Hand-over note after the visit to the polar field group

They need a small solar-powered rover on wheels that crosses snow and ice by itself, logs weather and position, and reports by satellite. Carrying people out to read instruments costs them most of a short season. They want 10 a year.

What they told us:

- Mass: at most 3.5 kg with instruments aboard, so one person can lift it.
- Transport: ready to drive, it goes into a sledge box 450 × 550 × 300 mm inside.
- Driving: at least 50 mm/s, up a 15° slope of firm snow, with 90 mm clear under the belly on level snow.
- Attitude: level body across a 10° side slope. The polar sun is low, so the main solar surface must turn square to a sun 20° above the horizon.
- If it rolls over, nobody is there. It must right itself.
- Climate: −40 °C, wind, drifting snow, meltwater. It must charge in sunshine at −40 °C, and start again on sunlight alone after its battery has run flat.
- Instruments: 0.3 kg, up to 60 × 60 × 20 mm, kept inside. Theirs have four M3 holes on a 50 mm square and speak USB, I²C or UART.
- Satellite and navigation reception need open sky when the body is level.
- In the field: switching off, bench charging and programming with the body shut, the switch in gloves. Damaged running gear is changed from outside.

Our side is the usual prototype workshop: CNC mills and lathes, sheet-metal and welding benches, several kinds of 3D printer, laser cutter, router, casting and laminating corner, electronics bench, and suppliers for circuit boards, gears, bearings, motors, moulded parts and surface treatment.

---

**What the snow and the sun ask for**

At 3.5 kg the rover weighs 34.3 N, or 8.6 N a wheel. On 15° the slope takes 34.3 × sin 15° = 8.9 N. I allow a fifth of the force on the snow for sinking in, 6.6 N, so the wheels must push 15.5 N.

The sun matters as much. Fourteen roof cells give 14 × 0.58 V × 1.3 A = 10.6 W facing full sun, but only a third of that lying flat under a sun at 20°. The body must therefore pitch by 70°, and a rolled-over rover needs half a turn.

**Four legs on one axis**

A passive rocker keeps four wheels down with no extra motors, but it can neither aim the roof nor right the rover. One driven arm a side, with a wheel at each end, would pitch the body but not set each wheel's height. I choose four legs, each with its own drive, all on one axis across the body.

The legs are 186 mm long. Spread 45° either way, they hold the axis 132 + 60 = 192 mm above the snow. The body's furthest corner is about 152 mm from the axis, so the body can turn right round between the legs. The wheels lie outboard of its walls.

On a 10° side slope the two sides differ by 404 × tan 10° = 71 mm. Legs at 20° on the low side and 56° on the high side make that up. The wheels of one side share a lane, so the controller keeps their legs 40° apart. That puts 127 mm between the axles of 120 mm wheels.

**Turning a leg, and holding it**

A horizontal leg with a quarter of the weight needs 8.6 N × 0.186 m = 1.6 N m. With half the weight it needs 3.2 N m. A 13 mm gearmotor of 425:1 gives 0.26 N m, six times too little on the shaft directly, and it would draw current to stand still.

A 30:1 worm stage at 35% efficiency gives 0.26 × 30 × 0.35 = 2.7 N m rated and 4.4 N m peak, at 2.8°/s. The worm's lead angle is 4.8°. That efficiency implies a friction angle near 8.6°, so it locks without a brake.

It also cannot yield to a blow. Each worm wheel is therefore squeezed in a clutch by a disc spring at 1700 N and set to slip at 5.2 N m. A tooth then sees 5.2 / 0.015 = 347 N, within the 420 N of thrust I allow a worm bearing. The angle sensors read magnets on the shafts, so a slip loses no position.

The front leg rides on a hollow 12 mm shaft in two bearings 30 mm apart. The rear leg's 8 mm shaft runs inside it. With the whole rover on one rear wheel, 34 N at 51 mm beyond the last bearing bends that shaft to about 35 MPa. With the clutch's 5.2 N m of twist that makes about 96 MPa, easy for 7075 aluminium.

**Wheels that carry their own motors**

Each wheel has a 664:1 gearmotor in an aluminium tube at the leg's end. Two 17 mm-bore bearings on the tube carry the wheel, so the motor's shaft carries torque only. Four wheels at 0.3 N m push 4 × 0.3 / 0.06 = 20 N. At 9 rpm they roll at 57 mm/s. The two sides steer by running at different speeds.

**Current past turning legs**

The front struts range over 400° and the rear ones over 510°. A free cable loop to the rear leg would cross the front leg's path. Wires through the inner shaft would take the place of its end screw and sensor magnets.

So each side has flat slip rings: a four-track board on the wall and a two-track board on the rear hub, joined by spring pins in the front hub. Greased felt keeps snow off the tracks. The fixed leads lie on the wall, 4.1 mm clear of the front leg.

**Keeping the cells warm**

Charging needs cells above 0 °C. They lie under a film heater in a foam jacket of their own, inside an 8 mm shell of rigid polyurethane foam. I estimate the loss at 0.09 W a degree, so −40 °C takes 3.6 W of the heater's 5 W. A printed plastic body would be stiffer but would conduct several times as much heat.

The foam carries little. A ribbed frame ties the gearboxes, boards and battery together and rests on four pads in the shell. Metallised film covers the foam. Its coat does not conduct, so the satellite and navigation aerials can lie in roof pockets under it.

A 5 W panel covers each end. All loads but the heater's 5 W element hang on the charger's power path, which is meant to let sunlight start the rover with a flat battery.

**Made ten at a time**

Ten rovers need forty wheels, too few for moulds. Frame, cases, legs and wheels are printed in ABS, and bearing seats are bored afterwards, because a bore as printed is too inexact for a press fit. The foam is routed; film, felt and rubber sheet are laser-cut.

Shafts, clutch hubs and pressure rings are turned from 7075 aluminium, motor tubes from 6061, worms from stainless 303. The throated bronze worm wheels are bought, as are motors, bearings, cells, modem and receiver. Sockets whose supply pins differ also differ in series or ways, so no lead puts a supply on a wrong pin.

**Putting it together, and getting back in**

Clutches are set on the bench, then gearboxes and legs are built as units. Boards, battery, radios, tray and gearboxes go on the frame, and the lower shell is screwed on from below. The lid's leads hang in loops, so it can stand open while they are plugged in. Side skins, tapes and legs come last.

A rear leg comes off with one M5 screw. The front leg behind it then comes off with three M3. A cup in the belly holds the master switch and a capped service socket.

**Check against the brief**

- Mass: my sum of the pieces is 2.9 kg, or 3.2 kg with instruments. That is less than a tenth under the limit, on an estimate, so it isn't shown until the first rover is weighed.
- Box: met, 383 × 481 × 259 mm with legs at 45°.
- Belly clearance: met, 103 mm in that stance.
- Speed: 57 mm/s at rated motor speed, met if the wheels slip by less than 11% in snow. If a trial shows more, the wheel motors need a lower ratio.
- 15° slope: thrust met, 20 N against 15.5 N. Grip and steering drag in snow to be tested.
- Side slope: met, at 1.3 N m on the most spread legs.
- Facing the sun: met by range. With legs at 36°, a 70° pitch takes no strut beyond 106°.
- Righting: missed so far. Lifting off the roof takes 1.6 N m if four legs share it, 3.2 N m if two do, which is above the rated torque, so the controller lifts with all four legs at once. The half turn takes the rear legs to 324° of their 330°. It also leaves the legs crossed. Bringing them back in order, and getting up from its side, are unproven. The lift has to be tried on the first rover, and a sequence of leg moves for the rest has to be worked out and tried with it. The model that follows doesn't have that sequence yet, and it holds up the rover's release.
- Charging at −40 °C in sun: met by estimate, to be tested. In the dark the battery can spare only 1.4 W, which holds the cells about 15° above the outside. At −40 °C that is −25 °C, below the usual −20 °C limit for discharge, so the pack needs cells rated for it or a thicker jacket.
- Start from flat: to be tested. Level, with a low sun at its side, the roof gives 3.6 W, all of which the heater needs at −40 °C. What is left to start on has to be worked out first.
- Snow and meltwater: felt, O-rings and silicone-stopped cable ways, to be tested cold.
- Wind: not shown. With legs at 36° only 34.3 N × 109 mm = 3.7 N m holds the pitched body down. I must calculate the wind that tips it and ask the field group what they get.
- Instruments: met for fit, 22.8 mm under the roof, four M3 inserts on a 50 mm square, a socket for each interface. The 0.3 kg tray rating is an estimate, to be proved under load.
- Reception: aerials face the sky when level, partly through the solar panel's border, which must stay free of copper. To be tested.
- Service with the body shut: met for switching off, charging, programming, legs and wheels. The switch's cup is 38 mm wide, to be tried with their gloves. Missed for a leg's gearbox, which can be reached only by opening the body. I must ask the field group whether they accept that, since a gearbox that comes out through the wall needs a new shell and new fixings on the frame. The model that follows doesn't have these yet: its gearboxes still come out only with the body open.
- Ten a year: met, no moulds needed.
- Driving, logging and reporting by itself: weather board, receiver and modem are in the model, the software isn't. It must be written and tried before release.

Weak spots still open: a fall that slips both clutches of a side puts about 30 MPa in the frame's printed beams, close to what ABS bears, so they must be made thicker before release. The wheels should take about 100 N, an estimate to be tested. They have no encoders, so a stall shows only in motor current and position.

design.py (build123d, millimetres) builds the pieces and their assembly, and ends with product, the parts list, where each made piece names the folder of its shop programs. Its other words: bodies: what moves as one, the first standing still; joins: how the copies of a body hold; joints: a tree, each at 0 in the pose drawn; couples: gears, screws, belts and cables; rolls: how it runs on the floor; cables: drawn only; order: each copy with the way it comes from, and how far; show: about six seconds of the product at work; along: threaded on before the wire is fixed; carries: the load of its use; yearly: how many are made in a year; spec: the ratings, loads, sizes and flows of such a product; drives: what moves each axis; tools: tool points with their payload. Part 1 of 3:

FILE: design.py
"""Solar polar rover with four wheels on four separately driven struts."""

import math

from build123d import *


# The body's origin lies on the strut axis, midway between the side walls; the front is -x.
# Drive pieces are built with z outward along that axis and y downward.

# Insulating shell
HALF_LENGTH = 126
HALF_WIDTH = 140
ROOF = 48
BELLY = 87
ROOF_R = 10
BELLY_R = 4
FOAM_WALL = 8
ROOM_R = 10  # corners of the room inside
PAD_LAP = 18  # each corner of the frame is screwed down on a pad that stands out from an end wall
PAD_W = 24
SEAT_DEEP = 3
LIP_W = 4  # rebate between the halves
LIP_H = 5
FOAM_PLAY = 0.3
WAY_W = 8  # cable ways through the foam
LEAD_NOTCH = 8  # for the end panels' leads
HOLDER = (36, 24, 9.5)  # let into a side wall at the roof's edge; its legs' plugs lie sunk in it, in two lanes
HOLDER_NOTCH_Y = 128  # round end of its notch in the roof
HOLDER_WINDOW = (32, 18)  # in the skin
LANES_Z = 35  # midway between the lanes
LANE = (-12, 5)  # a plug, from that middle; its cable runs past the middle and rises out of the wall
PLUG_SEAT = 5  # depth
CLAMP = (9, 16, 3)  # pinches both cables by a fifth, so that no pull reaches the plugs
CLAMP_SEAT = 2  # depth
SENSOR_WAY = (12, 14, 22)  # width, length and depth; the lead's plug passes
PANEL_PLUG_AT = (80, 0)
PANEL_PLUG_HOLE = 26
PATCH_AT = ((60, -128.5), (60, 128.5))  # the satellite aerials lie under the skin, beside the cells, with the whole sky in view
PATCH = (18, 4)
PATCH_BOARD = (40, 18, 1)
PATCH_POCKET = (19, 5.5)  # width and depth
PATCH_LEADS = [(x + PATCH_BOARD[0] / 2 + WAY_W / 2, y - math.copysign(3, y)) for x, y in PATCH_AT]
CUP = (38, 28, 19.5)  # in the belly, for a gloved finger: width, from the master switch to the service socket, and depth
CUP_AT = (62, -48)
CUP_WALL = 1.2
CUP_FLOOR = 2
CUP_FLANGE = 4
SLEEVE = (9, 6.2, 20)  # holds the lower shell up to the frame: stem, bore and flange
SLEEVE_FLOOR = 3
FLANGE_T = 1.5  # of cup and sleeve
FILM = 0.1

# Solar panels
END_PANEL_T = 1.5  # the rear panel repeats the front one
END_PANEL_W = 276
END_PANEL_LOW = 82
END_PANEL_HIGH = 32
TOP_PANEL = (230, 260, 1)
CELL = (31, 114, 0.4)  # with the film that it is laminated in
CELL_CORNER = (8, 11)
CELL_PITCH = (32, 123)
CELL_COUNT = (7, 2)
CELL_TAB = (10, 6, 45)  # a folded strip under each pole takes up the backing's shrinkage: size, and place from the middle
TAB_HOLE = 4  # plated, in the land under each tab, which is soldered through it from the back
CELL_BED = 0.2  # a soft, adhesive sheet bears the whole cell and keeps water from its lands
TAPE_LAP = 6  # over a panel's border
TAPE_SIDE = 14  # on the side wall, at the upright edges
TAPE_TOP = 3  # on the side wall, at the top edge
TAPE_UNDER = 10
PANEL_TAPE = (111.5, 118)
DOME_AT = (-100, 130)
DOME_D = 22
DOME_H = 18
DOME_WALL = 1.8
DOME_SEAT = 7  # the sensor board's height in it
DOME_SEAL = (1.5, DOME_D - 2 * DOME_WALL, 2)  # a closed grommet that is the dome's floor: it grips the sensors' lead, and is glued all round
DOME_LEAD_HOLE = 3  # in the top panel
DOME_VENT = 3  # square, over a sill as high as that floor
WEATHER_BOARD = (18, 1.0)

# Legs
LEG_L = 186
LEG_W = 24
LEG_T = 16
LEG_END = 15  # beyond the axle
LEG_WALL = 1.6
LEG_HOLLOW = (35, 19, 150)  # from, in a front and in a rear leg, and to
FOOT_HOLLOW = (160, 171)  # on both sides of the wire slot
LEG_WEB = 8
FRONT_LEG_HUB = 40
REAR_LEG_HUB = 34
FRONT_LEG_Z = 148  # inner face, from the middle of the body
REAR_LEG_Z = 168
BOSS_D = 30
BOSS_H = 11
BOSS_WAY = (3.2, -150)  # a rear leg's cable comes up through the hub from its slip ring: diameter, and angle round the axis
BOSS_POCKET = (7, 3)  # at the foot of that way, for the soldered ends: length and depth
BOSS_MOUTH = (4, 8)  # at its head the way flares toward the slot: by and over
BOSS_SLOT = 29.5  # it arches past the screw and runs down the boss in a slot, whose floor slopes at 45 degrees from this height
BOSS_EYE = (8.5, 11.5)  # a bridge holds it in that slot: from and to
GROOVE = (3, 2.6)  # for the wheel motor's cable
GROOVE_FORK = 30
HUB_GROOVE = (6, 230)  # round a front hub: height and arc
HUB_WINDOW = (8, 12, 5)  # opposite the leg, from that groove to the brush pins: width, inner radius and height
HUB_TAPE = (8, 170)  # over the groove: width and arc
SLOT = (4, 28, 15)  # wire slot: width, and its ends from the axle
SLOT_TUNNEL = 6  # height of the way from there into the socket, under the motor tube's seal
SOCKET_D = 17.03  # bored
SOCKET_FLOOR = 2
LEG_DIMPLE = (10, 5, 0.75)  # behind the axle; blind, to keep the motor dry
BANDS = ((36, 12), (74, 5))  # tape round a leg: place and width
POD_H = 10
POD_TONGUE = 6
POD_L = 38
POD_SCREWS = ((-7, -31), (7, -31))

# Slip rings on the strut axis carry the wheel motors' current, so that no cable crosses a leg's path or winds up
# The wall ring on the snout has four tracks. Two brush pins in the front hub feed the front motor from it; two through pins pass the other pair on to the hub ring on the rear leg.
RING_BOARD = (41, 0.8)
RING_BORES = (16, 18.8)  # the front shaft's shoulder centres the wall ring while its glue sets, and the hexagon's corners the hub ring
RING_EAR = (28, 8)  # one for each lead: reach and width
EAR_PADS = 24  # from the axis
TRACK_R = 12.2
TRACK_PITCH = 1.6
REAR_TRACKS, FRONT_TRACKS = ([TRACK_R + (n + 2 * pole) * TRACK_PITCH for pole in (0, 1)] for n in (0, 1))
RING_SEAL = (37, 41, 4)  # greased felt round the tracks, squeezed by 10 to 20%: two layers to the wall ring, one to the hub ring
PIN = (1.5, 1, 1.5)  # barrel, plunger, and how far that stands out as fitted
PIN_PUSH = 1.5  # of its stroke of 2.5
BRUSH_PIN_L = 15  # free
PIN_HOLE = 1.6
BRUSH_PINS = [(0, -r) for r in FRONT_TRACKS]
THROUGH_ANGLE = 30
THROUGH_PINS = [(r * math.cos(math.radians(THROUGH_ANGLE)), r * math.sin(math.radians(THROUGH_ANGLE))) for r in REAR_TRACKS]
# Both leads lie on the wall, behind the legs. The rear one does not hang free out to the boss, where the legs would strike it
LEAD_TURN = (-35, 26)  # rearward of the axis, where the front and the rear lead turn down from their lanes
LEAD_CORNERS = (((-35, 0), (-EAR_PADS, 0)), ((56, 3), (42, 16), (EAR_PADS, 0)))  # on to the wall ring: rearward and downward
LEAD_BED = 0.7  # a bead of neutral silicone sticks each down along its length; it is left out
LEAD_TAPE = (8, 20)  # across each lead: width and length

# Wheels; heights count from the leg's inner face
WHEEL_D = 120
WHEEL_W = 48
WHEEL_Z = 20
RIM_WALL = 2
TREAD_H = 1
TREAD_STUDS = (24, 5)  # round and across
TREAD_STUD = (14, 13)
BEAD_W = 1.2
HUB_D = 31
CAP_D = 36
SPOKES = 3
SPOKE_W = 28
SPOKE_T = (4.5, 3)  # at the hub and at the rim; rim and spokes bear 100 N
SPOKE_LINE = ((14.5, 0), (25, 5), (33, 20), (40, 45), (46, 75), (51, 108), (55, 138), (57.4, 168))  # radius, angle
HUB_BEARINGS_Z = (27, 48)
HUB_WAIST = 23.5
HUB_MOUTH = 26.4
CAP_T = 2.5
CAP_PILOT = 8
CAP_RING = (24, 1.5, 3.5)  # O-ring on the pilot, squeezed a fifth: bore, cord and depth
CAP_DIMPLE = (4, 1)
CAP_SCREW_R = 15.6
HEX_AF = 12  # wheel coupling
HEX_L = 8
HEX_Z = 59
TUBE_Z = (8, 57)  # motor tube
TUBE_BORE = 13.1
TUBE_NOSE = 2
TUBE_COLLAR = 19.5
TUBE_FLANGE = (31.5, 2.5)  # screwed down on the leg's face
TUBE_FLATS = (21, 26.4)
TUBE_SCREWS = ((-7.5, -10.2), (7.5, 10.2))
TUBE_RING = (15.5, 1, 12.25)  # O-ring on the spigot, squeezed a quarter: bore, cord and height
TUBE_GROOVE = 1.5

# Gearmotor: 12 mm brushed motor with a 13 mm four-stage planetary head
HEAD = (13, 27)
CAN = (12, 21)
TERMINAL = (3.5, 2)  # from the axis, length
PILOT = (6, 1)
OUTPUT = (3, 11)
OUTPUT_FLAT = 1  # from the axis
FACE_SCREWS = ((-4.75, 0), (4.75, 0))

# Ball bearings with two rubber seals: bore, outside, width, and the inner ring's outside
B606 = (6, 17, 6, 8.2)
B688 = (8, 16, 5, 10.6)
B6803 = (17, 26, 5, 19.9)
B6901 = (12, 24, 6, 15.8)
# DIN 471 circlips: groove, thickness, lug height, back width, plier hole, lug width, gap
CLIP8 = (7.6, 0.8, 3.2, 1.5, 1.2, 2.4, 1.8)
CLIP12 = (11.5, 1, 3.3, 1.8, 1.7, 3.4, 3.3)
CLIP17 = (16.2, 1, 3.8, 2.3, 1.7, 3.4, 3.3)
CLIP_PLAY = 0.1
END_PLAY = 0.4  # between a circlip and what it keeps, for the scatter of the prints between the bearings
PRESS = 0.05  # off a bored seat in a print; each ring so pressed also lies between two shoulders
METAL_PRESS = 0.015
SLIP = 0.02  # off a shaft that slides into a bearing or a reamed bore
M3_CLEAR = 3.4
M3_SINK = 6.8
INSERT = (4, 5)
INSERT_HOLE = 7  # depth
SMALL_PILOT = 1.8  # for 2.2 tapping screws
SMALL_CLEAR = 2.5
LARGE_PILOT = 2.3  # for 2.9 tapping screws
PRINT_PLAY = 0.2
LEAD_IN = 0.4

# Worm stage, 30:1 and self-locking
MODULE = 1
TEETH = 30
FACE = 8
WHEEL_RIM = 33  # over the horns of the throat
WHEEL_BORE = 22
BACKLASH = 0.2  # the centres lie in two prints
WORM_D = 12
WORM_L = 15
WORM_ROOT = WORM_D - 2.5 * MODULE
LEAD = math.pi * MODULE
CENTRES = (MODULE * TEETH + WORM_D) / 2
FRONT_MESH_Z = 88
REAR_MESH_Z = 66
WORM_BEARINGS_X = (-19, 15)
WORM_SHANK = 8
WORM_STUB = (5, 2, 21.5, 27)  # takes the coupling: diameter, flat from the axis, from and to
WORM_BORE = (4, 33)  # lightens it
WORM_PLAY = 0.4  # at its far bearing, for the print's scatter and its shrinkage in the cold
WORM_FLAT_TURN = 30  # from the thread's gap at the mesh

# Slip clutch in each worm wheel; heights count from the wheel's middle
# A disc spring squeezes the wheel between two greased faces of 12.75 mean radius with 1700 N, and is set so that it slips at 5.2 N m, just over the drive's peak.
# No blow on a leg then puts more than 350 N on a tooth or along the worm, whose bearings each bear 420. The angle sensors are on the shafts, so a slip loses no position.
CLUTCH_FLANGE = (29, 2)
CLUTCH_SEAT = 2  # where the wheel's seat ends
CLUTCH_RELIEF = (14.6, 1.5)
CLUTCH_THREAD = (16, 1)
CLUTCH_END = 10.8
CLUTCH_FLAT = 7  # from the axis; two flats drive the pressure ring
CLUTCH_FLAT_PLAY = 0.05  # off each of those flats
CLUTCH_RING = (32, 2)
CLUTCH_RING_BORE = 16.1
CLUTCH_SPRING = (16.3, 31.5, 1.25, 2.15)  # DIN 2093: bore, outside, thickness and free height
CLUTCH_SQUEEZE = 0.58
CLUTCH_NUT = (19, 2.5)
CLUTCH_SPIGOT = 10.4  # of the rear hub, toward its bearing's inner ring

# Oldham coupling between motor and worm: it floats 0.5 sideways and along the axis, so the gear head carries torque only
OLDHAM_D = 12
OLDHAM_HUB = 6
OLDHAM_TENON = (3, 2.5)
OLDHAM_DISC = 6
OLDHAM_GAP = 0.2

# Strut gearbox
CASE_HALF = 21
CASE_FOOT = 38
CASE_Z = (52, 99)
CASE_ROOM_D = 35
CASE_WALL = 2.4
CASE_R = 3
CASE_LUG = 9  # length of the corners that take the snout's upper screws
TROUGH = (28, 30)  # width, and depth below the axis
BACK_BEARING_Z = CASE_Z[0]
BACK_BOSS = (7, 13)  # height, and the bore of the bearing's shoulder
SPACER_H = 6
CASE_SCREWS = ((-17, -17), (17, -17), (-17, 34), (17, 34))
FOOT_SCREWS = ((-15.5, 57), (15.5, 57), (-15.5, 85), (15.5, 85))
FOOT_HOLE = 6.5
PLATE_Z = (FRONT_MESH_Z + REAR_MESH_Z) / 2
PLATE_T = 3
PLATE_H = 24
PLATE_W = 22.4
PLATE_BOSS = 6.4
PLATE_SCREWS = ((0, -8), (0, 8))
PLATE_BORE = 13.4
PLATE_RING = 3.5
PLATE_MOTOR_HOLE = 2  # ISO 273 coarse for M1.6, so that the pilot alone locates a motor
SNOUT_D = 31
SNOUT_SEAL = (1.5, 10, 129)  # foam tape: thickness, width and place
SADDLE = SNOUT_D + 2  # in the shells, which squeeze the tape by a third
SKIN_HOLE = RING_BOARD[0] + 1
SNOUT_END = 140.5  # holds the wall ring just clear of the foam
SNOUT_PLATE = 5
SNOUT_BORE = 21
SNOUT_BEARINGS_Z = (99, 129)
SPIGOT_H = 2
FELT = (14, 27, 3)
# Each shaft carries a pair of magnets, magnetised across and stuck face to face with their poles opposed. The sensor reads the nearer one; further off the two cancel.
RING_MAGNET = (12, 20, 4)
SENSOR_Z = 115
SENSOR_SEAT = 12  # from the axis
SENSOR_WINDOW = 7
# The chip senses along the shaft and round it. It lies beside the pair's edge, where the field along the shaft peaks, so that end play doesn't count:
# 100 mT x cos and 35 mT x sin of the strut's angle, which its bias trimming makes equal.
MAGNET_OFFSET = 0.5
MAGNET_Z = SENSOR_Z + MAGNET_OFFSET
MAGNET_SLEEVE_D = 15
ANGLE_BOARD = (32, 14, 1.6)
ANGLE_SCREWS = ((-12.5, 0), (12.5, 0))

# Coaxial strut shafts
FRONT_SHAFT_Z = (79, 163.5)
FRONT_SHAFT_BORE = 8.5
HEAD_BORE = (13, 19)  # diameter and depth
FLANGE = (36, 5)  # runs 1.7 clear of the wall ring
FLANGE_NOTCH = (7, 10.5)  # between each two screws, for the slip rings' pins: width, and its end from the axis
FLANGE_SCREWS = (3, 14.5)  # count, radius
FLANGE_SEAT = 11.5  # of the leg under their heads
HEAD_PILOT = 20
SHOULDER_D = 15.5
SHAFT_FLAT = 5.4  # from the axis
REAR_SHAFT_Z = (49, 181)
REAR_SHAFT_FLAT = 3.5  # from the axis
REAR_COLLAR = (10, 3.5)
REAR_HEX = 16  # across flats
REAR_HEAD = (18.4, 5)  # over the hexagon's corners, and the length of the cone that ends it
REAR_SCREW = (5, 10.2, 19)  # thread, counterbore, and its seat in the leg
REAR_SCREW_HOLE = 15
END_MAGNET = (5, 2)  # the pair gives 50 to 65 mT at the chip
END_MAGNET_SEAT = 3

# Frame, battery and boards
FRAME = (198, 188, 2)
FRAME_R = 9
FRAME_FEET = [(sx * (FRAME[0] / 2 - FRAME_R), sy * (FRAME[1] / 2 - FRAME_R)) for sx in (-1, 1) for sy in (-1, 1)]
SPINE_H = 14
FRAME_Z = -CASE_FOOT - SPINE_H
RIB = 2.4
RIB_FOOT = 7
BEAM = 3.6  # from a gearbox to the feet ahead of it and behind it
LOW_RIB = (1.8, 9)  # under the boards
RAILS_X = (-30, -15.5, 15.5, 30)
PACK = (68, 56, 19)
PACK_R = 3
HEATER = (60, 34, 0.2)
JACKET_WALL = 6
JACKET_PLAY = 0.5
JACKET_H = JACKET_WALL + (PACK[2] + HEATER[2]) / 2  # of a half
JACKET_NOTCH = 2.5
DECK = (96, 60, 2)
DECK_POSTS = [(x, y) for x in (RAILS_X[0], RAILS_X[-1]) for y in (-38, 38)]
DECK_RIB = (10, 3.5)  # from the middle, and height
POST_D = 6.4
PAD = (50, 24, 3)
PAD_SQUEEZED = 2
DECK_Z = -CASE_FOOT + 2 * JACKET_H + PAD_SQUEEZED
TRAY = (68, 84, 2)
TRAY_H = 20  # over the deck; 23 are left under the roof
TRAY_GRID = 50  # four M3 for an instrument
TRAY_BOSS = (8, 6)
TRAY_BAY = (24, 38)  # one in each end, so that a finger reaches the aerials' sockets from above: depth and width
STRAP_SLOT = (22, 3, 36)  # length, width, and place from the middle
STANDOFF_H = 16
BOARD = (58, 150, 1.6)
POWER_BOARD = (58, 110, 1.6)
MAIN_AT = (-73, 18)
POWER_AT = (73, 0)
MAIN_HOLES = [(x, y) for x in (-21, 21) for y in (-70, 0, 70)]
POWER_HOLES = [(x, y) for x in (-21, 21) for y in (-50, 50)]
BOARD_Z = FRAME_Z + FRAME[2] + STANDOFF_H
MODEM = (45, 45, 8)
MODEM_AT = (-14, 0)
MODEM_HOLES = ((-19, -19), (19, 19))
GPS = (26, 36, 5)
GPS_AT = (25, 0)
GPS_HOLES = ((0, -15.3), (0, 15.3))
MODEM_COAX, GPS_COAX = (-19, 2), (10.5, 2)  # U.FL sockets, from each module's middle
COAX_SOCKET = (2, 1.3)
MODULE_FEET = 4
AERIAL = (6, 60, 0.8)
AERIAL_AT = (-44, 0)
SWITCH_CASE = (13.2, 7.9, 9.7)
SWITCH_BUSH = (6, 9)
SWITCH_PIVOT = 6.9
SWITCH_TILT = 10
SWITCH_TAGS = ((-4.7, 0), (0, 0))
SWITCH_TAG_L = 4.2
SERVICE_SOCKET = (8, 10)  # M8 panel socket: thread and its length
LEG_SOCKET = (7, 14)
LEG_PLUG = (5, 7, 4.5)  # nose, its length, and the height of the head
LEG_PLUG_BOOT = (3.6, 7)
LEG_CABLE = 2.4  # two cores and an aramid cord in a polyurethane sheath, for -40 C; it bears 150 N
# JST plugs in their sockets: length, width, height, pitch. Sockets that differ in their supply pins differ in series or in ways, so that no lead fits where it does harm.
PH2, PH3, PH4, PH5, PH6, PH7 = ((2 * ways + 2, 4.5, 8, 2) for ways in range(2, 8))
ZH2, ZH4, ZH6 = ((1.5 * ways + 3, 3.5, 5.6, 1.5) for ways in (2, 4, 6))
XH4, XH5 = ((2.5 * ways + 2.4, 5.8, 9.8, 2.5) for ways in (4, 5))
VH2 = (7.9, 8.5, 16.5, 3.96)
VH3 = (11.9, 8.5, 16.5, 7.92)  # without its middle pin
NV2 = (10, 8.5, 17, 5)
POWER_PIN_HOLE = 1.7
GH6 = (7, 10.8, 4.3, 1.25)
MAIN_PLUGS = {  # on the board: size, x, y
    "left struts": (PH4, -8, -70), "left wheels": (PH4, 8, -70), "right struts": (PH4, 8, 70), "right wheels": (PH4, -8, 70),
    "weather": (PH5, -21, 36), "navigation": (PH5, 17, 18), "payload I2C": (PH5, -21, 28), "payload UART": (PH5, -21, 20), "payload USB": (ZH4, -21, 12),
    "left front angle": (PH6, 15, -41), "left rear angle": (PH6, 15, -33), "right front angle": (PH6, 15, 41), "right rear angle": (PH6, 15, 33),
    "modem": (PH7, 16, -9), "link": (ZH6, 15, -17), "service": (PH3, 23, 25.5), "supply": (VH2, -21, -34)}
POWER_PLUGS = {
    "top panel": (PH2, 22, 0), "front panel": (PH2, 22, 10), "rear panel": (PH2, 22, -10), "service": (XH4, 20, 30), "thermistor": (ZH2, -22, 8), "heater": (XH5, -14, 36),
    "link": (ZH6, -12, -6), "battery": (NV2, -6.5, -46), "switch": (VH3, 9, -46), "supply": (VH2, -17, -32)}
AERIAL_SOCKET = (-22, -20)
COMPASS_AT = (-22.5, -11.5)

STRUT_SWING = 180  # from plumb: a front strut's limit backward, and a rear one's forward
STRUTS_APART = 40  # at the least, on one side
RIGHTING = 330  # a rear strut goes so far back and over the roof

LEFT_FRONT, LEFT_REAR, RIGHT_FRONT = 36, -32, 55.5
SPOKE_ANGLES = (113, 119, 99, 40)


BASE = (Align.CENTER, Align.CENTER, Align.MIN)
HANG = (Align.CENTER, Align.CENTER, Align.MAX)


def turned(outline):
    """A piece of revolution from its (radius, z) corners."""
    with BuildPart() as piece:
        with BuildSketch(Plane.XZ):
            Polygon(*outline, align=None)
        revolve(axis=Axis.Z)
    return piece.part


def side_outline(grow=0.0):
    """The body seen from the side, with what lies on it to a depth of grow."""
    x, top, bottom = HALF_LENGTH + grow, ROOF + grow, -BELLY - grow
    with BuildSketch() as outline:
        Polygon((-x, bottom), (x, bottom), (x, top), (-x, top), align=None)
        fillet(outline.vertices().group_by(Axis.Y)[-1], ROOF_R + grow)
        fillet(outline.vertices().group_by(Axis.Y)[0], BELLY_R + grow)
    return outline.sketch


def taped_outline(grow=0.0):
    """The same with skin and end panels, as a tape spans them."""
    x = HALF_LENGTH + FILM + grow
    with BuildSketch() as outline:
        add(side_outline(FILM + grow))
        for s in (-1, 1):
            corners = [(s * x, BELLY_R - BELLY - grow), (s * (x + END_PANEL_T), -END_PANEL_LOW - grow), (s * (x + END_PANEL_T), END_PANEL_HIGH), (s * x, ROOF - ROOF_R), (s * (x - 1), 0)]
            Polygon(*corners[::s], align=None)
    return outline.sketch


def shell_room(grow=0.0):
    with BuildSketch() as room:
        RectangleRounded(2 * (HALF_LENGTH - FOAM_WALL + grow), 2 * (HALF_WIDTH - FOAM_WALL + grow), ROOM_R + grow)
    return room.sketch


def lower_room():
    """The room below the frame: all but the pads."""
    room = shell_room()
    with BuildSketch() as deep:
        add(room)
        with GridLocations(FRAME[0] - 2 * PAD_LAP + BELLY, FRAME[1] - 2 * PAD_LAP + PAD_W, 2, 2):
            Rectangle(BELLY, PAD_W, mode=Mode.SUBTRACT)
        fillet(deep.vertices(), ROOM_R)
    return deep.sketch


def cup_outline(grow=0.0):
    with BuildSketch() as outline:
        SlotCenterToCenter(CUP[1], CUP[0] + 2 * grow, rotation=90)
    return outline.sketch


def belly_holes():
    """For the switch cup and the four sleeves."""
    cup = Pos(*CUP_AT) * cup_outline(CUP_WALL + PRINT_PLAY)
    with BuildSketch() as holes:
        add(cup)
        with Locations(*FRAME_FEET):
            Circle(SLEEVE[0] / 2 + PRINT_PLAY)
    return holes.sketch


def make_lower_shell():
    room, deep, lip, side, holes = shell_room(), lower_room(), shell_room(LIP_W), Plane.XZ * side_outline(), belly_holes()
    with BuildPart() as shell:
        extrude(side, HALF_WIDTH, both=True)
        split(bisect_by=Plane.XY, keep=Keep.BOTTOM)
        extrude(lip, LIP_H)
        extrude(Pos(0, 0, FRAME_Z + SEAT_DEEP) * room, BELLY, mode=Mode.SUBTRACT)
        extrude(Pos(0, 0, FOAM_WALL - BELLY) * deep, BELLY, mode=Mode.SUBTRACT)
        with BuildSketch(Plane.XY.offset(FRAME_Z)):  # seat of the frame
            RectangleRounded(FRAME[0] + 2 * PRINT_PLAY, FRAME[1] + 2 * PRINT_PLAY, FRAME_R)
        extrude(amount=SEAT_DEEP, mode=Mode.SUBTRACT)
        with BuildSketch(Plane.XZ):  # saddles for the snouts
            Circle(SADDLE / 2)
            Rectangle(SADDLE, 2 * LIP_H, align=(Align.CENTER, Align.MIN))
        extrude(amount=HALF_WIDTH, both=True, mode=Mode.SUBTRACT)
        Box(2 * HALF_LENGTH, WAY_W, 2 * LEAD_NOTCH, mode=Mode.SUBTRACT)
        extrude(Pos(0, 0, FRAME_Z) * holes, BELLY, dir=(0, 0, -1), mode=Mode.SUBTRACT)
    return shell.part


def sensor_way():
    """For the weather sensors' lead, under the top panel."""
    with BuildSketch() as outline:
        with Locations((DOME_AT[0], DOME_AT[1] - SENSOR_WAY[1] / 2)):
            SlotCenterToCenter(SENSOR_WAY[1], SENSOR_WAY[0], rotation=90)
    return outline.sketch


def make_upper_shell():
    room, rebate, side, lead_way = shell_room(), shell_room(LIP_W + FOAM_PLAY), Plane.XZ * side_outline(), sensor_way()
    with BuildPart() as shell:
        extrude(side, HALF_WIDTH, both=True)
        split(bisect_by=Plane.XY, keep=Keep.TOP)
        extrude(rebate, LIP_H + FOAM_PLAY, mode=Mode.SUBTRACT)
        extrude(room, ROOF - FOAM_WALL, mode=Mode.SUBTRACT)
        Cylinder(SADDLE / 2, 2 * HALF_WIDTH, rotation=(90, 0, 0), mode=Mode.SUBTRACT)
        with BuildSketch(Plane.XY.offset(ROOF)):  # notches for the socket holders
            with Locations((0, -HALF_WIDTH), (0, HALF_WIDTH)):
                SlotCenterToCenter(2 * (HALF_WIDTH - HOLDER_NOTCH_Y), HOLDER[0], rotation=90)
        extrude(amount=-HOLDER[1], mode=Mode.SUBTRACT)
        with BuildSketch(Plane.XY.offset(ROOF)):  # pockets of the satellite aerials
            with Locations(*PATCH_AT):
                SlotCenterToCenter(PATCH_BOARD[0], PATCH_POCKET[0])
        extrude(amount=-PATCH_POCKET[1], mode=Mode.SUBTRACT)
        with BuildSketch(Plane.XY.offset(ROOF)):
            with Locations(*PATCH_LEADS):
                Circle(WAY_W / 2)
            with Locations(PANEL_PLUG_AT):
                Circle(PANEL_PLUG_HOLE / 2)
        extrude(amount=-FOAM_WALL, mode=Mode.SUBTRACT)
        extrude(Pos(0, 0, ROOF) * lead_way, -SENSOR_WAY[2], mode=Mode.SUBTRACT)
    return shell.part


def make_top_skin():
    section, lead_way = Plane.XZ * (side_outline(FILM) - side_outline()), sensor_way()
    with BuildPart() as skin:
        extrude(section, HALF_WIDTH, both=True)
        split(bisect_by=Plane.XY, keep=Keep.TOP)
        with BuildSketch(Plane.XY.offset(ROOF)):
            add(lead_way)
            with Locations(PANEL_PLUG_AT):
                Circle(PANEL_PLUG_HOLE / 2)
        extrude(amount=FILM, mode=Mode.SUBTRACT)
    return skin.part


def make_bottom_skin():
    section, holes = Plane.XZ * (side_outline(FILM) - side_outline()), belly_holes()
    with BuildPart() as skin:
        extrude(section, HALF_WIDTH, both=True)
        split(bisect_by=Plane.XY, keep=Keep.BOTTOM)
        Box(3 * HALF_LENGTH, WAY_W, 2 * LEAD_NOTCH, mode=Mode.SUBTRACT)
        extrude(Pos(0, 0, -BELLY) * holes, 1, both=True, mode=Mode.SUBTRACT)
    return skin.part


def wall_ring_outline(d):
    """A disc of diameter d, with an ear ahead and one behind."""
    grow = d - RING_BOARD[0]
    with BuildSketch() as outline:
        Circle(d / 2)
        Rectangle(2 * RING_EAR[0] + grow, RING_EAR[1] + grow)
        fillet([corner for corner in outline.vertices() if abs(corner.Y) > 1], 2.5)
    return outline.sketch


def make_side_skin():
    outline, hole = side_outline(FILM), wall_ring_outline(SKIN_HOLE)
    with BuildPart() as skin:
        with BuildSketch():
            add(outline)
            add(hole, mode=Mode.SUBTRACT)
            with Locations((0, LANES_Z)):
                RectangleRounded(*HOLDER_WINDOW, 3, mode=Mode.SUBTRACT)
        extrude(amount=FILM)
    return skin.part


LANES = [Rot(0, 0, turn) * Pos(*LANE) for turn in (0, 180)]  # upper and lower; each has its plug at the origin and runs along +x
LANE_AXIS = LEG_PLUG[2] / 2 - PLUG_SEAT


def make_socket_holder():  # its face lies on z = 0, flush with the wall
    floor, past_clamp, end = LANE_AXIS - LEG_CABLE / 2, CLAMP[0] / 2 - LANE[0], HOLDER_WINDOW[0] / 2 - LANE[0]
    with BuildPart() as lane:
        with BuildSketch(Plane.XZ):
            Polygon((0, 0), (0, floor), (past_clamp, floor), (end, 0), align=None)
        extrude(amount=(LEG_CABLE + PRINT_PLAY) / 2, both=True)
        Cylinder(LEG_SOCKET[0] / 2 + FOAM_PLAY, PLUG_SEAT, align=HANG)
        Box(LEG_PLUG_BOOT[1] + FOAM_PLAY, LEG_PLUG_BOOT[0] + 2 * PRINT_PLAY, PLUG_SEAT, align=(Align.MIN, Align.CENTER, Align.MAX))
        Cylinder((LEG_SOCKET[0] + PRINT_PLAY) / 2, HOLDER[2], align=HANG)
    with BuildPart() as holder:
        with Locations((0, ROOF - LANES_Z)):
            Box(*HOLDER, align=(Align.CENTER, Align.MAX, Align.MAX))
        with Locations(*LANES):
            add(lane.part, mode=Mode.SUBTRACT)
        with BuildSketch():
            RectangleRounded(CLAMP[0] + 2 * PRINT_PLAY, CLAMP[1] + 2 * PRINT_PLAY, 1)
        extrude(amount=-CLAMP_SEAT, mode=Mode.SUBTRACT)
        Hole(INSERT[0] / 2, CLAMP_SEAT + INSERT[1] + 1)
    return holder.part


def make_cable_clamp():
    with BuildPart() as clamp:
        with BuildSketch():
            RectangleRounded(*CLAMP[:2], 1)
        extrude(amount=CLAMP[2])
        chamfer(clamp.edges().group_by(Axis.Z)[-1], 2 * LEAD_IN)
        chamfer(clamp.edges().group_by(Axis.Z)[0], LEAD_IN)
        with Locations((0, 0, CLAMP[2])):
            CounterSinkHole(M3_CLEAR / 2, M3_SINK / 2, CLAMP[2], 90)
    return clamp.part


CUP_SWITCH, CUP_SOCKET = (0, -CUP[1] / 2), (0, CUP[1] / 2)


def make_switch_cup():  # open downward; its flange lies under z = 0, on the skin
    well, wall, flange = cup_outline(), cup_outline(CUP_WALL), cup_outline(CUP_WALL + CUP_FLANGE)
    with BuildPart() as cup:
        extrude(wall, CUP[2] + CUP_FLOOR)
        chamfer(cup.edges().group_by(Axis.Z)[-1], 2 * LEAD_IN)
        extrude(flange, -FLANGE_T)
        extrude(well, CUP[2], both=True, mode=Mode.SUBTRACT)
        with Locations(CUP_SWITCH):
            Hole((SWITCH_BUSH[0] + PRINT_PLAY) / 2)
        with Locations(CUP_SOCKET):
            Hole((SERVICE_SOCKET[0] + PRINT_PLAY) / 2)
        with Locations(*[(0, CUP_SWITCH[1] + s * (SWITCH_CASE[1] / 2 + 1.2), CUP[2] + CUP_FLOOR) for s in (-1, 1)]):
            Box(SWITCH_CASE[0], 2, 3, align=BASE)  # keep the switch from turning
    return cup.part


SLEEVE_L = BELLY + FILM + FRAME_Z


def make_shell_sleeve():  # reaches up through a pad to the frame; its flange lies under z = 0, on the skin
    stem, bore, flange = (d / 2 for d in SLEEVE)
    seat, hole = SLEEVE_L - SLEEVE_FLOOR, M3_CLEAR / 2
    return turned([(bore, -FLANGE_T), (flange, -FLANGE_T), (flange, 0), (stem, 0), (stem, SLEEVE_L - LEAD_IN), (stem - LEAD_IN, SLEEVE_L), (hole, SLEEVE_L), (hole, seat), (bore, seat)])


def make_edge_tape():
    """Folded round a side wall's edge: up one end, along the top and down the other."""
    outer, inner = taped_outline(FILM), taped_outline()
    rim = outer - inner
    with BuildPart() as tape:
        extrude(outer, FILM)
        extrude(rim, -TAPE_LAP - FILM, dir=(0, 0, 1))
        with BuildSketch():
            with Locations((0, ROOF - TAPE_TOP - BELLY)):
                RectangleRounded(2 * (HALF_LENGTH + END_PANEL_T - TAPE_SIDE), 2 * BELLY, ROOF_R / 2)
        extrude(amount=2 * TAPE_LAP, both=True, mode=Mode.SUBTRACT)
    return tape.part


def cross_tape(x, low, high):
    """A strip from side to side, from x outward and between two heights."""
    outer, inner = taped_outline(FILM), taped_outline()
    with BuildPart() as tape:
        with BuildSketch(Plane.XZ):
            with Locations((x, low)):
                Rectangle(HALF_LENGTH, high - low, align=(Align.MIN, Align.MIN))
            add(outer, mode=Mode.INTERSECT)
            add(inner, mode=Mode.SUBTRACT)
        extrude(amount=HALF_WIDTH - TAPE_LAP, both=True)
    return tape.part


def make_upper_tape():
    return cross_tape(HALF_LENGTH / 2, END_PANEL_HIGH - TAPE_LAP, ROOF - ROOF_R + 2)


def make_lower_tape():
    return cross_tape(HALF_LENGTH - TAPE_UNDER, -BELLY - 1, TAPE_LAP - END_PANEL_LOW)


def make_panel_tape():
    edge, high = TOP_PANEL[0] / 2, TOP_PANEL[2]
    line = [(PANEL_TAPE[0], high), (edge, high), (edge + 1, 0), (PANEL_TAPE[1], 0)]
    with BuildPart() as tape:
        with BuildSketch(Plane.XZ):
            Polygon(*line, *[(x, z + FILM) for x, z in line[::-1]], align=None)
        extrude(amount=TOP_PANEL[1] / 2, both=True)
    return tape.part


def leg_band(width):
    with BuildPart() as band:
        with BuildSketch(Plane.XZ):
            with Locations((0, LEG_T / 2)):
                Rectangle(LEG_W + 2 * FILM, LEG_T + 2 * FILM)
                Rectangle(LEG_W, LEG_T, mode=Mode.SUBTRACT)
        extrude(amount=width / 2, both=True)
    return band.part


def make_wide_band():
    return leg_band(BANDS[0][1])


def make_narrow_band():
    return leg_band(BANDS[1][1])


def make_hub_tape():
    """Holds the cable in the groove round a front hub."""
    with BuildPart() as tape:
        with BuildSketch(Plane.XZ.rotated((0, 0, -90 - HUB_TAPE[1] / 2))):
            with Locations(((FRONT_LEG_HUB + FILM) / 2, HUB_GROOVE[0] + 1)):
                Rectangle(FILM, HUB_TAPE[0])
        revolve(axis=Axis.Z, revolution_arc=HUB_TAPE[1])
    return tape.part


def make_lead_tape():
    """Holds a lead, which runs along y, down on the wall"""
    end, foot, crown, high = LEAD_TAPE[1] / 2, 1.5 * LEG_CABLE, LEG_CABLE / 2, LEAD_BED + LEG_CABLE
    line = [(-end, 0), (-foot, 0), (-crown, high), (crown, high), (foot, 0), (end, 0)]
    with BuildPart() as tape:
        with BuildSketch(Plane.XZ):
            Polygon(*line, *[(x, z + FILM) for x, z in line[::-1]], align=None)
        extrude(amount=LEAD_TAPE[0] / 2, both=True)
    return tape.part


def make_end_panel():
    with BuildPart() as panel:
        Box(END_PANEL_HIGH + END_PANEL_LOW, END_PANEL_W, END_PANEL_T, align=BASE)
    return panel.part


CELL_PLACES = [((i - (CELL_COUNT[0] - 1) / 2) * CELL_PITCH[0], (j - 0.5) * CELL_PITCH[1]) for j in range(CELL_COUNT[1]) for i in range(CELL_COUNT[0])]


def make_top_panel():
    with BuildPart() as panel:
        with BuildSketch():
            RectangleRounded(*TOP_PANEL[:2], 2)
            with Locations(DOME_AT):
                Circle(DOME_D / 2 - 1)
                Circle(DOME_LEAD_HOLE / 2, mode=Mode.SUBTRACT)
            with Locations(*CELL_PLACES):
                with GridLocations(0, 2 * CELL_TAB[2], 1, 2):
                    Circle(TAB_HOLE / 2, mode=Mode.SUBTRACT)
        extrude(amount=TOP_PANEL[2])
    return panel.part


def cell_outline():
    x, y, (a, b) = CELL[0] / 2, CELL[1] / 2, CELL_CORNER
    with BuildSketch() as outline:
        Polygon((x, b - y), (x, y - b), (x - a, y), (a - x, y), (-x, y - b), (-x, b - y), (a - x, -y), (x - a, -y), align=None)
    return outline.sketch


def make_solar_cell():
    outline = cell_outline()
    with BuildPart() as cell:
        extrude(Pos(0, 0, CELL_BED) * outline, CELL[2])
        with GridLocations(0, 2 * CELL_TAB[2], 1, 2):
            Box(*CELL_TAB[:2], CELL_BED, align=BASE)
    return cell.part


def make_cell_bed():
    outline = cell_outline()
    with BuildPart() as bed:
        with BuildSketch():
            add(outline)
            with GridLocations(0, 2 * CELL_TAB[2], 1, 2):
                Rectangle(CELL_TAB[0] + 2, CELL_TAB[1] + 2, mode=Mode.SUBTRACT)
        extrude(amount=CELL_BED)
    return bed.part


def make_sensor_dome():
    r, inside = DOME_D / 2, DOME_D / 2 - DOME_WALL
    with BuildPart() as dome:
        with BuildSketch(Plane.XZ):
            with BuildLine():
                Polyline((0, DOME_H), (0, DOME_H - 2), (inside, DOME_SEAT + WEATHER_BOARD[1] - PRINT_PLAY), (inside, 0), (r, 0), (r, DOME_H - r))
                RadiusArc((r, DOME_H - r), (0, DOME_H), -r)
            make_face()
        revolve(axis=Axis.Z)
        with Locations(*[Location((0, 0, DOME_SEAL[2]), (0, 0, angle)) for angle in (0, 60, 120)]):
            Box(DOME_D, DOME_VENT, DOME_VENT, align=BASE, mode=Mode.SUBTRACT)
    return dome.part


def leg_bar(hub, hollow_from):
    """What all legs share: the bar with its hub, the motor tube's socket and the wire way."""
    with BuildPart() as leg:
        with BuildSketch() as outline:
            Circle(hub / 2)
            Rectangle(LEG_W, LEG_L + LEG_END, align=(Align.CENTER, Align.MIN))
            fillet(outline.vertices().group_by(Axis.Y)[-1], 3)
            fillet(outline.vertices().filter_by_position(Axis.Y, 1, hub), hub / 2)
        extrude(amount=LEG_T)
        chamfer(leg.edges().filter_by(Plane.XY), 0.8)
        with BuildSketch(Plane.XZ.offset(-hollow_from)):  # two cells, with a web that widens under the wire way
            wide, high = LEG_W / 2 - LEG_WALL, LEG_T - LEG_WALL
            Polygon((LEG_WALL / 2, LEG_WALL), (wide, LEG_WALL), (wide, high - 1), (wide - 1, high), (LEG_WEB / 2, high), (LEG_WALL / 2, high - (LEG_WEB - LEG_WALL) / 2), align=None)
            mirror(about=Plane.YZ)
        extrude(amount=hollow_from - LEG_HOLLOW[2], mode=Mode.SUBTRACT)
        with BuildSketch(Plane.XZ.offset(-FOOT_HOLLOW[0])):
            inner = SLOT[0] / 2 + LEG_WALL
            Polygon((inner, LEG_WALL), (wide, LEG_WALL), (wide, high - 1), (wide - 1, high), (inner, high), align=None)
            mirror(about=Plane.YZ)
        extrude(amount=FOOT_HOLLOW[0] - FOOT_HOLLOW[1], mode=Mode.SUBTRACT)
        with Locations((0, LEG_L, LEG_T)):
            Hole(SOCKET_D / 2, LEG_T - SOCKET_FLOOR)
            Cone(SOCKET_D / 2, SOCKET_D / 2 + LEAD_IN, 2.5 * LEAD_IN, align=HANG, mode=Mode.SUBTRACT)  # leads the O-ring in
            with Locations(*TUBE_SCREWS):
                Hole(INSERT[0] / 2, INSERT_HOLE)
        with BuildSketch(Plane.XY.offset(SOCKET_FLOOR)):  # the wires' way into the socket, which is stopped with silicone after wiring; the silicone is left out
            with Locations((0, LEG_L - (SLOT[1] + SLOT[2]) / 2)):
                SlotOverall(SLOT[1] - SLOT[2], SLOT[0], rotation=90)
        extrude(amount=LEG_T, mode=Mode.SUBTRACT)
        with Locations((0, LEG_L, SOCKET_FLOOR)):
            Box(SLOT[0], SLOT[2] + SLOT[0], SLOT_TUNNEL, align=(Align.CENTER, Align.MAX, Align.MIN), mode=Mode.SUBTRACT)
        with BuildSketch():
            with Locations((0, LEG_L)):
                SlotOverall(*LEG_DIMPLE[:2], rotation=90)
        extrude(amount=LEG_DIMPLE[2], mode=Mode.SUBTRACT)
        with Locations((0, GROOVE_FORK, LEG_T)):
            Box(GROOVE[0], LEG_L - SLOT[1] + SLOT[0] - GROOVE_FORK, GROOVE[1], align=(Align.CENTER, Align.MIN, Align.MAX), mode=Mode.SUBTRACT)
        with Locations(*[Location((x, LEG_L + y, 0), (180, 0, 0)) for x, y in POD_SCREWS]):
            CounterSinkHole(M3_CLEAR / 2, M3_SINK / 2, LEG_T, 90)
    return leg.part


def make_front_leg():
    bar, rim, floor, low = leg_bar(FRONT_LEG_HUB, LEG_HOLLOW[0]), FRONT_LEG_HUB / 2 + 1, FRONT_LEG_HUB / 2 - GROOVE[1], HUB_GROOVE[0] - GROOVE[0] / 2
    with BuildPart() as leg:
        add(bar)
        Cylinder(FRONT_LEG_HUB / 2, LEG_T, align=BASE)  # full faces for the ring seals
        with Locations((0, 0, LEG_T)):
            Hole((HEAD_PILOT + PRINT_PLAY) / 2)
            with PolarLocations(FLANGE_SCREWS[1], FLANGE_SCREWS[0], 90):
                CounterBoreHole(M3_CLEAR / 2, 3, LEG_T - FLANGE_SEAT)
        Cone(HEAD_PILOT / 2 + 1, HEAD_PILOT / 2, 1, align=BASE, mode=Mode.SUBTRACT)
        with BuildSketch(Plane.XZ.rotated((0, 0, -90 - HUB_GROOVE[1] / 2))):  # the cable comes round the hub
            Polygon((floor, low), (rim, low), (rim, low + 2 + rim - floor), (floor, low + 2), align=None)
        revolve(axis=Axis.Z, revolution_arc=HUB_GROOVE[1], mode=Mode.SUBTRACT)
        with Locations((0, -HUB_WINDOW[1], low)):  # from the brush pins; this window is stopped with silicone after wiring, which is left out
            Box(HUB_WINDOW[0], rim, HUB_WINDOW[2], align=(Align.CENTER, Align.MAX, Align.MIN), mode=Mode.SUBTRACT)
        for angle in (-120, 120):  # and enters the leg's groove from one side
            with Locations(Location((0, GROOVE_FORK + 2, LEG_T), (0, 0, angle))):
                Box(GROOVE[0] + 1, LEG_W, GROOVE[1], align=(Align.CENTER, Align.MIN, Align.MAX), mode=Mode.SUBTRACT)
        for pins, depth in ((BRUSH_PINS, low), (THROUGH_PINS, LEG_T)):  # drilled
            with Locations(*pins):
                Cylinder(PIN_HOLE / 2, depth, align=BASE, mode=Mode.SUBTRACT)
    return leg.part

WAY_FOOT = Rot(0, 0, BOSS_WAY[1]) * Pos(TRACK_R, 0)
SLOT_END = BOSS_SLOT - LEG_T + GROOVE[1]  # where the boss's slot meets the leg's groove
SLOT_LINE = Pos(0, SLOT_END) * Rot(0, 0, math.degrees(math.atan2(WAY_FOOT.position.X, SLOT_END - WAY_FOOT.position.Y))) * Pos(0, -SLOT_END)  # its y runs from the way down the slot
WAY_Y = (SLOT_LINE.inverse() * WAY_FOOT).position.Y


def make_rear_leg():
    bar, high = leg_bar(REAR_LEG_HUB, LEG_HOLLOW[1]), LEG_T + BOSS_H - 2
    room = turned([(7, LEG_T), (BOSS_D / 2 - LEG_WALL, LEG_T), (BOSS_D / 2 - LEG_WALL, high - 4), (BOSS_D / 2 - LEG_WALL - 4, high), (7, high)])
    with BuildPart() as hollow:  # solid on the cable's side
        add(room)
        with Locations(SLOT_LINE * Pos(LEG_WEB / 2, 0)):
            Box(BOSS_D, 2 * BOSS_D, high, align=(Align.MAX, Align.CENTER, Align.MIN), mode=Mode.SUBTRACT)
    apex = REAR_SHAFT_Z[1] - REAR_LEG_Z - REAR_HEAD[1] + REAR_HEAD[0] / 2
    with BuildPart() as socket:  # a drafted hexagon, which the screw draws tight on the shaft's head, down to its cone
        with BuildSketch():
            RegularPolygon((REAR_HEX + 1.5 * PRINT_PLAY) / 2, 6, major_radius=False)
        extrude(amount=apex, taper=1)
        Cone(apex, 0, apex, align=BASE, mode=Mode.INTERSECT)
        Cone(REAR_HEX / 2 + 1, REAR_HEX / 2, 1, align=BASE)
    with BuildPart() as leg:
        add(bar)
        Cylinder(BOSS_D / 2, LEG_T + BOSS_H, align=BASE)
        fillet(leg.edges().group_by(Axis.Z)[-1], 6)
        add([hollow.part, socket.part], mode=Mode.SUBTRACT)
        with Locations((0, 0, LEG_T + BOSS_H)):
            CounterBoreHole(REAR_SCREW[0] / 2 + 0.25, REAR_SCREW[1] / 2, LEG_T + BOSS_H - REAR_SCREW[2])
        with Locations(WAY_FOOT):  # the cable's way; it is stopped with silicone after wiring, which is left out
            Hole(BOSS_WAY[0] / 2)
        with BuildSketch(Plane(WAY_FOOT)):
            SlotOverall(BOSS_POCKET[0], BOSS_WAY[0], rotation=90)
        extrude(amount=BOSS_POCKET[1], mode=Mode.SUBTRACT)
        with BuildSketch(Plane(SLOT_LINE * Plane.YZ.location)):  # the cable's slot, with its eye
            floor, top, roof = LEG_T - GROOVE[1], LEG_T + BOSS_H, BOSS_SLOT + GROOVE[0] * math.sqrt(2)
            Polygon((0, BOSS_SLOT), (SLOT_END, floor), (SLOT_END, BOSS_SLOT), align=None)
            Polygon((WAY_Y, top - BOSS_MOUTH[1]), (WAY_Y + BOSS_MOUTH[0], top), (WAY_Y, top), align=None)
            Polygon(*[(y, roof - y) for y in BOSS_EYE], *[(y, roof) for y in BOSS_EYE[::-1]], align=None, mode=Mode.SUBTRACT)
        extrude(amount=GROOVE[0] / 2, both=True, mode=Mode.SUBTRACT)
        with Locations((0, SLOT_END, floor)):  # and its turn into the groove
            Cylinder(GROOVE[0] / 2 + 1, BOSS_SLOT, align=BASE, mode=Mode.SUBTRACT)
            Box(GROOVE[0], GROOVE_FORK - SLOT_END, GROOVE[1], align=(Align.CENTER, Align.MIN, Align.MIN), mode=Mode.SUBTRACT)
    return leg.part


def tube_flange(grow=0.0):
    with BuildSketch() as outline:
        Circle(TUBE_FLANGE[0] / 2 + grow)
        Rectangle(TUBE_FLATS[0] + 2 * grow, TUBE_FLATS[1] + 2 * grow, mode=Mode.INTERSECT)
    return outline.sketch


def make_leg_end_housing():  # covers the motor tube's flange and the wire slot
    pocket = tube_flange(PRINT_PLAY)
    with BuildPart() as pod:
        with BuildSketch():
            with Locations((0, (LEG_END - POD_L) / 2)):
                RectangleRounded(LEG_W, LEG_END + POD_L, 3)
        extrude(amount=POD_H)
        with BuildSketch(Plane.YZ):
            Polygon((-POD_L, POD_TONGUE), (-LEG_END - 2, POD_TONGUE), (-LEG_END + 2, POD_H), (-POD_L, POD_H), align=None)
        extrude(amount=LEG_W, both=True, mode=Mode.SUBTRACT)
        Hole((TUBE_COLLAR + PRINT_PLAY) / 2)
        extrude(pocket, TUBE_FLANGE[1] + LEAD_IN, mode=Mode.SUBTRACT)
        with Locations((0, 0, TUBE_FLANGE[1] + LEAD_IN)):
            Cone(TUBE_COLLAR / 2 + LEAD_IN, TUBE_COLLAR / 2, LEAD_IN, align=BASE, mode=Mode.SUBTRACT)
        with BuildSketch(Plane.XY.offset(TUBE_FLANGE[1] + LEAD_IN)):  # room for the heads of its screws
            SlotCenterPoint((0, 0), TUBE_SCREWS[1], 6)
        extrude(amount=3, mode=Mode.SUBTRACT)
        with Locations(*POD_SCREWS):
            Hole(INSERT[0] / 2)
    return pod.part


def tread_stud():
    """A low diamond that stands on the drum, along +x."""
    def diamond(radius, less):
        a, b = TREAD_STUD[0] / 2 - less, TREAD_STUD[1] / 2 - less
        return Plane.YZ.offset(radius) * Polygon((a, 0), (0, b), (-a, 0), (0, -b), align=None)
    return loft([diamond(WHEEL_D / 2 - TREAD_H - 0.5, 0), diamond(WHEEL_D / 2 - 0.1, 4.4)], ruled=True)


def spoke_outline():
    line = Spline(*[(r * math.cos(math.radians(a)), r * math.sin(math.radians(a))) for r, a in SPOKE_LINE])
    root, tip = SPOKE_T
    flanks = [[line @ t + (line % t).rotate(Axis.Z, s * 90) * (root + (tip - root) * t) / 2 for t in (k / 16 for k in range(17))] for s in (-1, 1)]
    with BuildSketch() as spoke:
        with BuildLine():
            for flank in flanks:
                Spline(*flank)
            Line(flanks[0][0], flanks[1][0])
            Line(flanks[0][-1], flanks[1][-1])
        make_face()
    return spoke.sketch


def make_wheel():
    """Its inner edge lies on z = 0; hub and spokes are flush with the outer one."""
    r, drum = WHEEL_D / 2, WHEEL_D / 2 - TREAD_H
    inner_seat, outer_seat = (z - WHEEL_Z for z in HUB_BEARINGS_Z)
    stud, spoke = tread_stud(), spoke_outline()
    around, across = TREAD_STUDS
    step = (WHEEL_W - TREAD_STUD[1] - 2 * (BEAD_W + TREAD_H) - 0.6) / (across - 1)
    with BuildPart() as wheel:
        with BuildSketch(Plane.XZ):
            Polygon((drum - RIM_WALL, 0), (r, 0), (r, BEAD_W), (drum, BEAD_W + TREAD_H), (drum, WHEEL_W - BEAD_W - TREAD_H), (r, WHEEL_W - BEAD_W), (r, WHEEL_W), (drum - RIM_WALL, WHEEL_W), align=None)
            seat = (B6803[1] - PRESS) / 2
            Polygon((seat + LEAD_IN, inner_seat), (HUB_D / 2, inner_seat), (HUB_D / 2, WHEEL_W), (HUB_MOUTH / 2 + LEAD_IN, WHEEL_W), (HUB_MOUTH / 2, WHEEL_W - 2 * LEAD_IN), (HUB_MOUTH / 2, outer_seat + B6803[2] + 1), (seat, outer_seat + B6803[2]),
                    (seat, outer_seat), (HUB_WAIST / 2, outer_seat), (HUB_WAIST / 2, inner_seat + B6803[2]), (seat, inner_seat + B6803[2]), (seat, inner_seat + LEAD_IN), align=None)
        revolve(axis=Axis.Z)
        with BuildSketch(Plane.XY.offset(WHEEL_W)):
            with PolarLocations(0, SPOKES):
                add(spoke)
        extrude(amount=-SPOKE_W)
        with BuildSketch(Plane.XY.offset(WHEEL_W)):  # bosses for the cap's screws, at the spokes' roots
            with PolarLocations(CAP_SCREW_R, SPOKES):
                Circle(CAP_D / 2 - CAP_SCREW_R - 0.1)
        extrude(amount=-12)
        with Locations(*[Location((0, 0, WHEEL_W / 2 + (row - across // 2) * step), (0, 0, (k + row % 2 / 2) * 360 / around)) for row in range(across) for k in range(around)]):
            add(stud)
        with Locations((0, 0, WHEEL_W)):
            with PolarLocations(CAP_SCREW_R, SPOKES):
                Hole(SMALL_PILOT / 2, 9)
    return wheel.part


def make_wheel_cap():
    with BuildPart() as cap:
        Cylinder(CAP_D / 2, CAP_T, align=BASE)
        Cylinder((HUB_MOUTH - PRINT_PLAY) / 2, CAP_PILOT, align=HANG)
        with BuildSketch():  # takes the hexagon of the coupling
            RegularPolygon((HEX_AF + PRINT_PLAY) / 2, 6, major_radius=False, rotation=30)
        extrude(amount=-CAP_PILOT, mode=Mode.SUBTRACT)
        chamfer(cap.edges().group_by(Axis.Z)[0] + cap.edges().group_by(Axis.Z)[-1], LEAD_IN)
        with BuildSketch(Plane.XZ):  # groove of the O-ring
            root, rim, top, bottom = CAP_RING[0] / 2, HUB_MOUTH / 2, 0.6 * CAP_RING[1] - CAP_RING[2], -0.6 * CAP_RING[1] - CAP_RING[2]
            Polygon((root, top), (root, bottom), (rim, bottom + root - rim), (rim, top), align=None)
        revolve(axis=Axis.Z, mode=Mode.SUBTRACT)
        with Locations((0, 0, CAP_T)):
            Hole(CAP_DIMPLE[0] / 2, CAP_DIMPLE[1])
        with PolarLocations(CAP_SCREW_R, SPOKES):
            Hole(SMALL_CLEAR / 2)
    return cap.part


def clip_groove(d, z, clip):
    """Corners of a circlip's groove on a shaft of diameter d, from z upward."""
    return [(d / 2, z), (clip[0] / 2, z), (clip[0] / 2, z + clip[1] + CLIP_PLAY), (d / 2, z + clip[1] + CLIP_PLAY)]


WHEEL_GROOVE_Z = HUB_BEARINGS_Z[1] + B6803[2] + END_PLAY


def make_motor_tube():  # holds the wheel motor and carries the wheel's bearings
    (tail, nose), seat, bore = TUBE_Z, (B6803[0] - SLIP) / 2, TUBE_BORE / 2
    flange, collar, outline, c = LEG_T + TUBE_FLANGE[1], HUB_BEARINGS_Z[0], tube_flange(), LEAD_IN
    root, low, high = TUBE_RING[0] / 2, TUBE_RING[2] - TUBE_GROOVE / 2, TUBE_RING[2] + TUBE_GROOVE / 2
    blank = turned([(bore + c, tail), (seat - c, tail), (seat, tail + c), (seat, low), (root, low), (root, high), (seat, high), (seat, LEG_T), (TUBE_FLANGE[0] / 2, LEG_T), (TUBE_FLANGE[0] / 2, flange),
                    (TUBE_COLLAR / 2, flange), (TUBE_COLLAR / 2, collar), (seat, collar), *clip_groove(2 * seat, WHEEL_GROOVE_Z, CLIP17), (seat, nose - c), (seat - c, nose),
                    (PILOT[0] / 2, nose), (PILOT[0] / 2, nose - TUBE_NOSE), (bore, nose - TUBE_NOSE), (bore, tail + c)])
    with BuildPart() as tube:
        add(blank)
        extrude(outline, nose, mode=Mode.INTERSECT)
        with Locations(*TUBE_SCREWS):
            Hole(M3_CLEAR / 2)
        with Locations(*[(x, y, nose) for x, y in FACE_SCREWS]):
            Hole(0.9, TUBE_NOSE)
    return tube.part


def make_wheel_coupling():  # hexagon on the wheel motor's shaft
    corners = turned([(HEX_AF / 2 + 0.1, HEX_L), (HEX_AF / 2 + 2.1, HEX_L - 2), (HEX_AF / 2 + 2.1, HEX_L)])
    with BuildPart() as coupling:
        with BuildSketch():
            RegularPolygon(HEX_AF / 2, 6, major_radius=False)
        extrude(amount=HEX_L)
        add(corners, mode=Mode.SUBTRACT)
        Hole(OUTPUT[0] / 2)
        Cone(OUTPUT[0] / 2 + LEAD_IN, OUTPUT[0] / 2, LEAD_IN, align=BASE, mode=Mode.SUBTRACT)
        with Locations(Location((0, 0, HEX_L / 2), (90, 0, 0))):
            Cylinder(1.5, 2 * HEX_AF, mode=Mode.SUBTRACT)  # M3, tapped through for the set screw
    return coupling.part


CLUTCH_BACK = -FACE / 2 - CLUTCH_FLANGE[1]
HEAD_BEARING_Z = FRONT_SHAFT_Z[1] - B688[2]
FLANGE_Z = FRONT_LEG_Z - FLANGE[1]
# A clutch hub floats by half the end play each way, so that its wheel finds the worm's middle.
REAR_WHEEL_STOP = REAR_MESH_Z + CLUTCH_END + END_PLAY / 2
REAR_HUB_BACK = BACK_BEARING_Z + B688[2] + END_PLAY / 2 - REAR_MESH_Z
FRONT_GROOVE_Z = FRONT_MESH_Z + CLUTCH_BACK - END_PLAY / 2 - CLIP12[1] - CLIP_PLAY / 2
REAR_GROOVE_Z = BACK_BEARING_Z - END_PLAY - CLIP8[1] - CLIP_PLAY


def make_front_shaft():  # hollow, flanged shaft of a front strut; the rear strut's shaft runs through it
    (end, top), seat, bore, c = FRONT_SHAFT_Z, (B6901[0] - SLIP) / 2, FRONT_SHAFT_BORE / 2, LEAD_IN
    shoulder, housing = SNOUT_BEARINGS_Z[1] + B6901[2], (B688[1] - METAL_PRESS) / 2
    blank = turned([(bore, end), (seat - c, end), (seat, end + c), *clip_groove(2 * seat, FRONT_GROOVE_Z, CLIP12), (seat, shoulder), (SHOULDER_D / 2 - c, shoulder), (SHOULDER_D / 2, shoulder + c),
                    (SHOULDER_D / 2, FLANGE_Z), (FLANGE[0] / 2, FLANGE_Z), (FLANGE[0] / 2, FRONT_LEG_Z), (HEAD_PILOT / 2, FRONT_LEG_Z), (HEAD_PILOT / 2, top - c), (HEAD_PILOT / 2 - c, top), (housing + c, top), (housing, top - c),
                    (housing, HEAD_BEARING_Z), (HEAD_BORE[0] / 2, HEAD_BEARING_Z), (HEAD_BORE[0] / 2, top - HEAD_BORE[1]), (bore, top - HEAD_BORE[1])])
    with BuildPart() as shaft:
        add(blank)
        with Locations(*[(s * (SHAFT_FLAT - SLIP + 1), 0, SNOUT_BEARINGS_Z[0]) for s in (-1, 1)]):
            Box(2, B6901[0], top, align=HANG, mode=Mode.SUBTRACT)  # two flats drive the clutch hub
        with Locations((0, 0, FRONT_LEG_Z)):
            with PolarLocations(FLANGE_SCREWS[1], FLANGE_SCREWS[0], 90):
                Hole(1.5, FLANGE[1])  # M3
        with BuildSketch(Plane.XY.offset(FLANGE_Z)):
            with PolarLocations(FLANGE_NOTCH[1], FLANGE_SCREWS[0], THROUGH_ANGLE):
                with Locations((FLANGE[0] / 4, 0)):
                    SlotOverall(FLANGE[0] / 2, FLANGE_NOTCH[0])
        extrude(amount=FLANGE[1], mode=Mode.SUBTRACT)
    return shaft.part


def make_rear_shaft():  # its head carries a rear leg
    (end, top), seat, collar, (head, cone), c = REAR_SHAFT_Z, (B688[0] - SLIP) / 2, REAR_COLLAR[0] / 2, REAR_HEAD, LEAD_IN
    under = FRONT_SHAFT_Z[1] + REAR_COLLAR[1]
    blank = turned([(0, end), (seat - c, end), (seat, end + c), *clip_groove(2 * seat, REAR_GROOVE_Z, CLIP8), (seat, FRONT_SHAFT_Z[1]), (collar, FRONT_SHAFT_Z[1]), (collar, under),
                    (head / 2, under), (head / 2, top - cone), (head / 2 - cone, top), (0, top)])
    with BuildPart() as shaft:
        add(blank)
        with BuildSketch():
            RegularPolygon(REAR_HEX / 2, 6, major_radius=False)
        extrude(amount=top, mode=Mode.INTERSECT)
        with Locations(*[(s * (REAR_SHAFT_FLAT - SLIP + 1), 0, REAR_WHEEL_STOP) for s in (-1, 1)]):
            Box(2, B688[0], top, align=HANG, mode=Mode.SUBTRACT)  # two flats drive the clutch hub, and their ends stop it
        with Locations((0, 0, end)):
            Cylinder(END_MAGNET[0] / 2 + 0.05, END_MAGNET_SEAT, align=BASE, mode=Mode.SUBTRACT)
        with Locations((0, 0, top)):
            Hole(REAR_SCREW[0] / 2, REAR_SCREW_HOLE)  # M5
    return shaft.part


def double_d(d, flat):
    with BuildSketch() as outline:
        Circle(d / 2)
        Rectangle(2 * flat, d, mode=Mode.INTERSECT)
    return outline.sketch
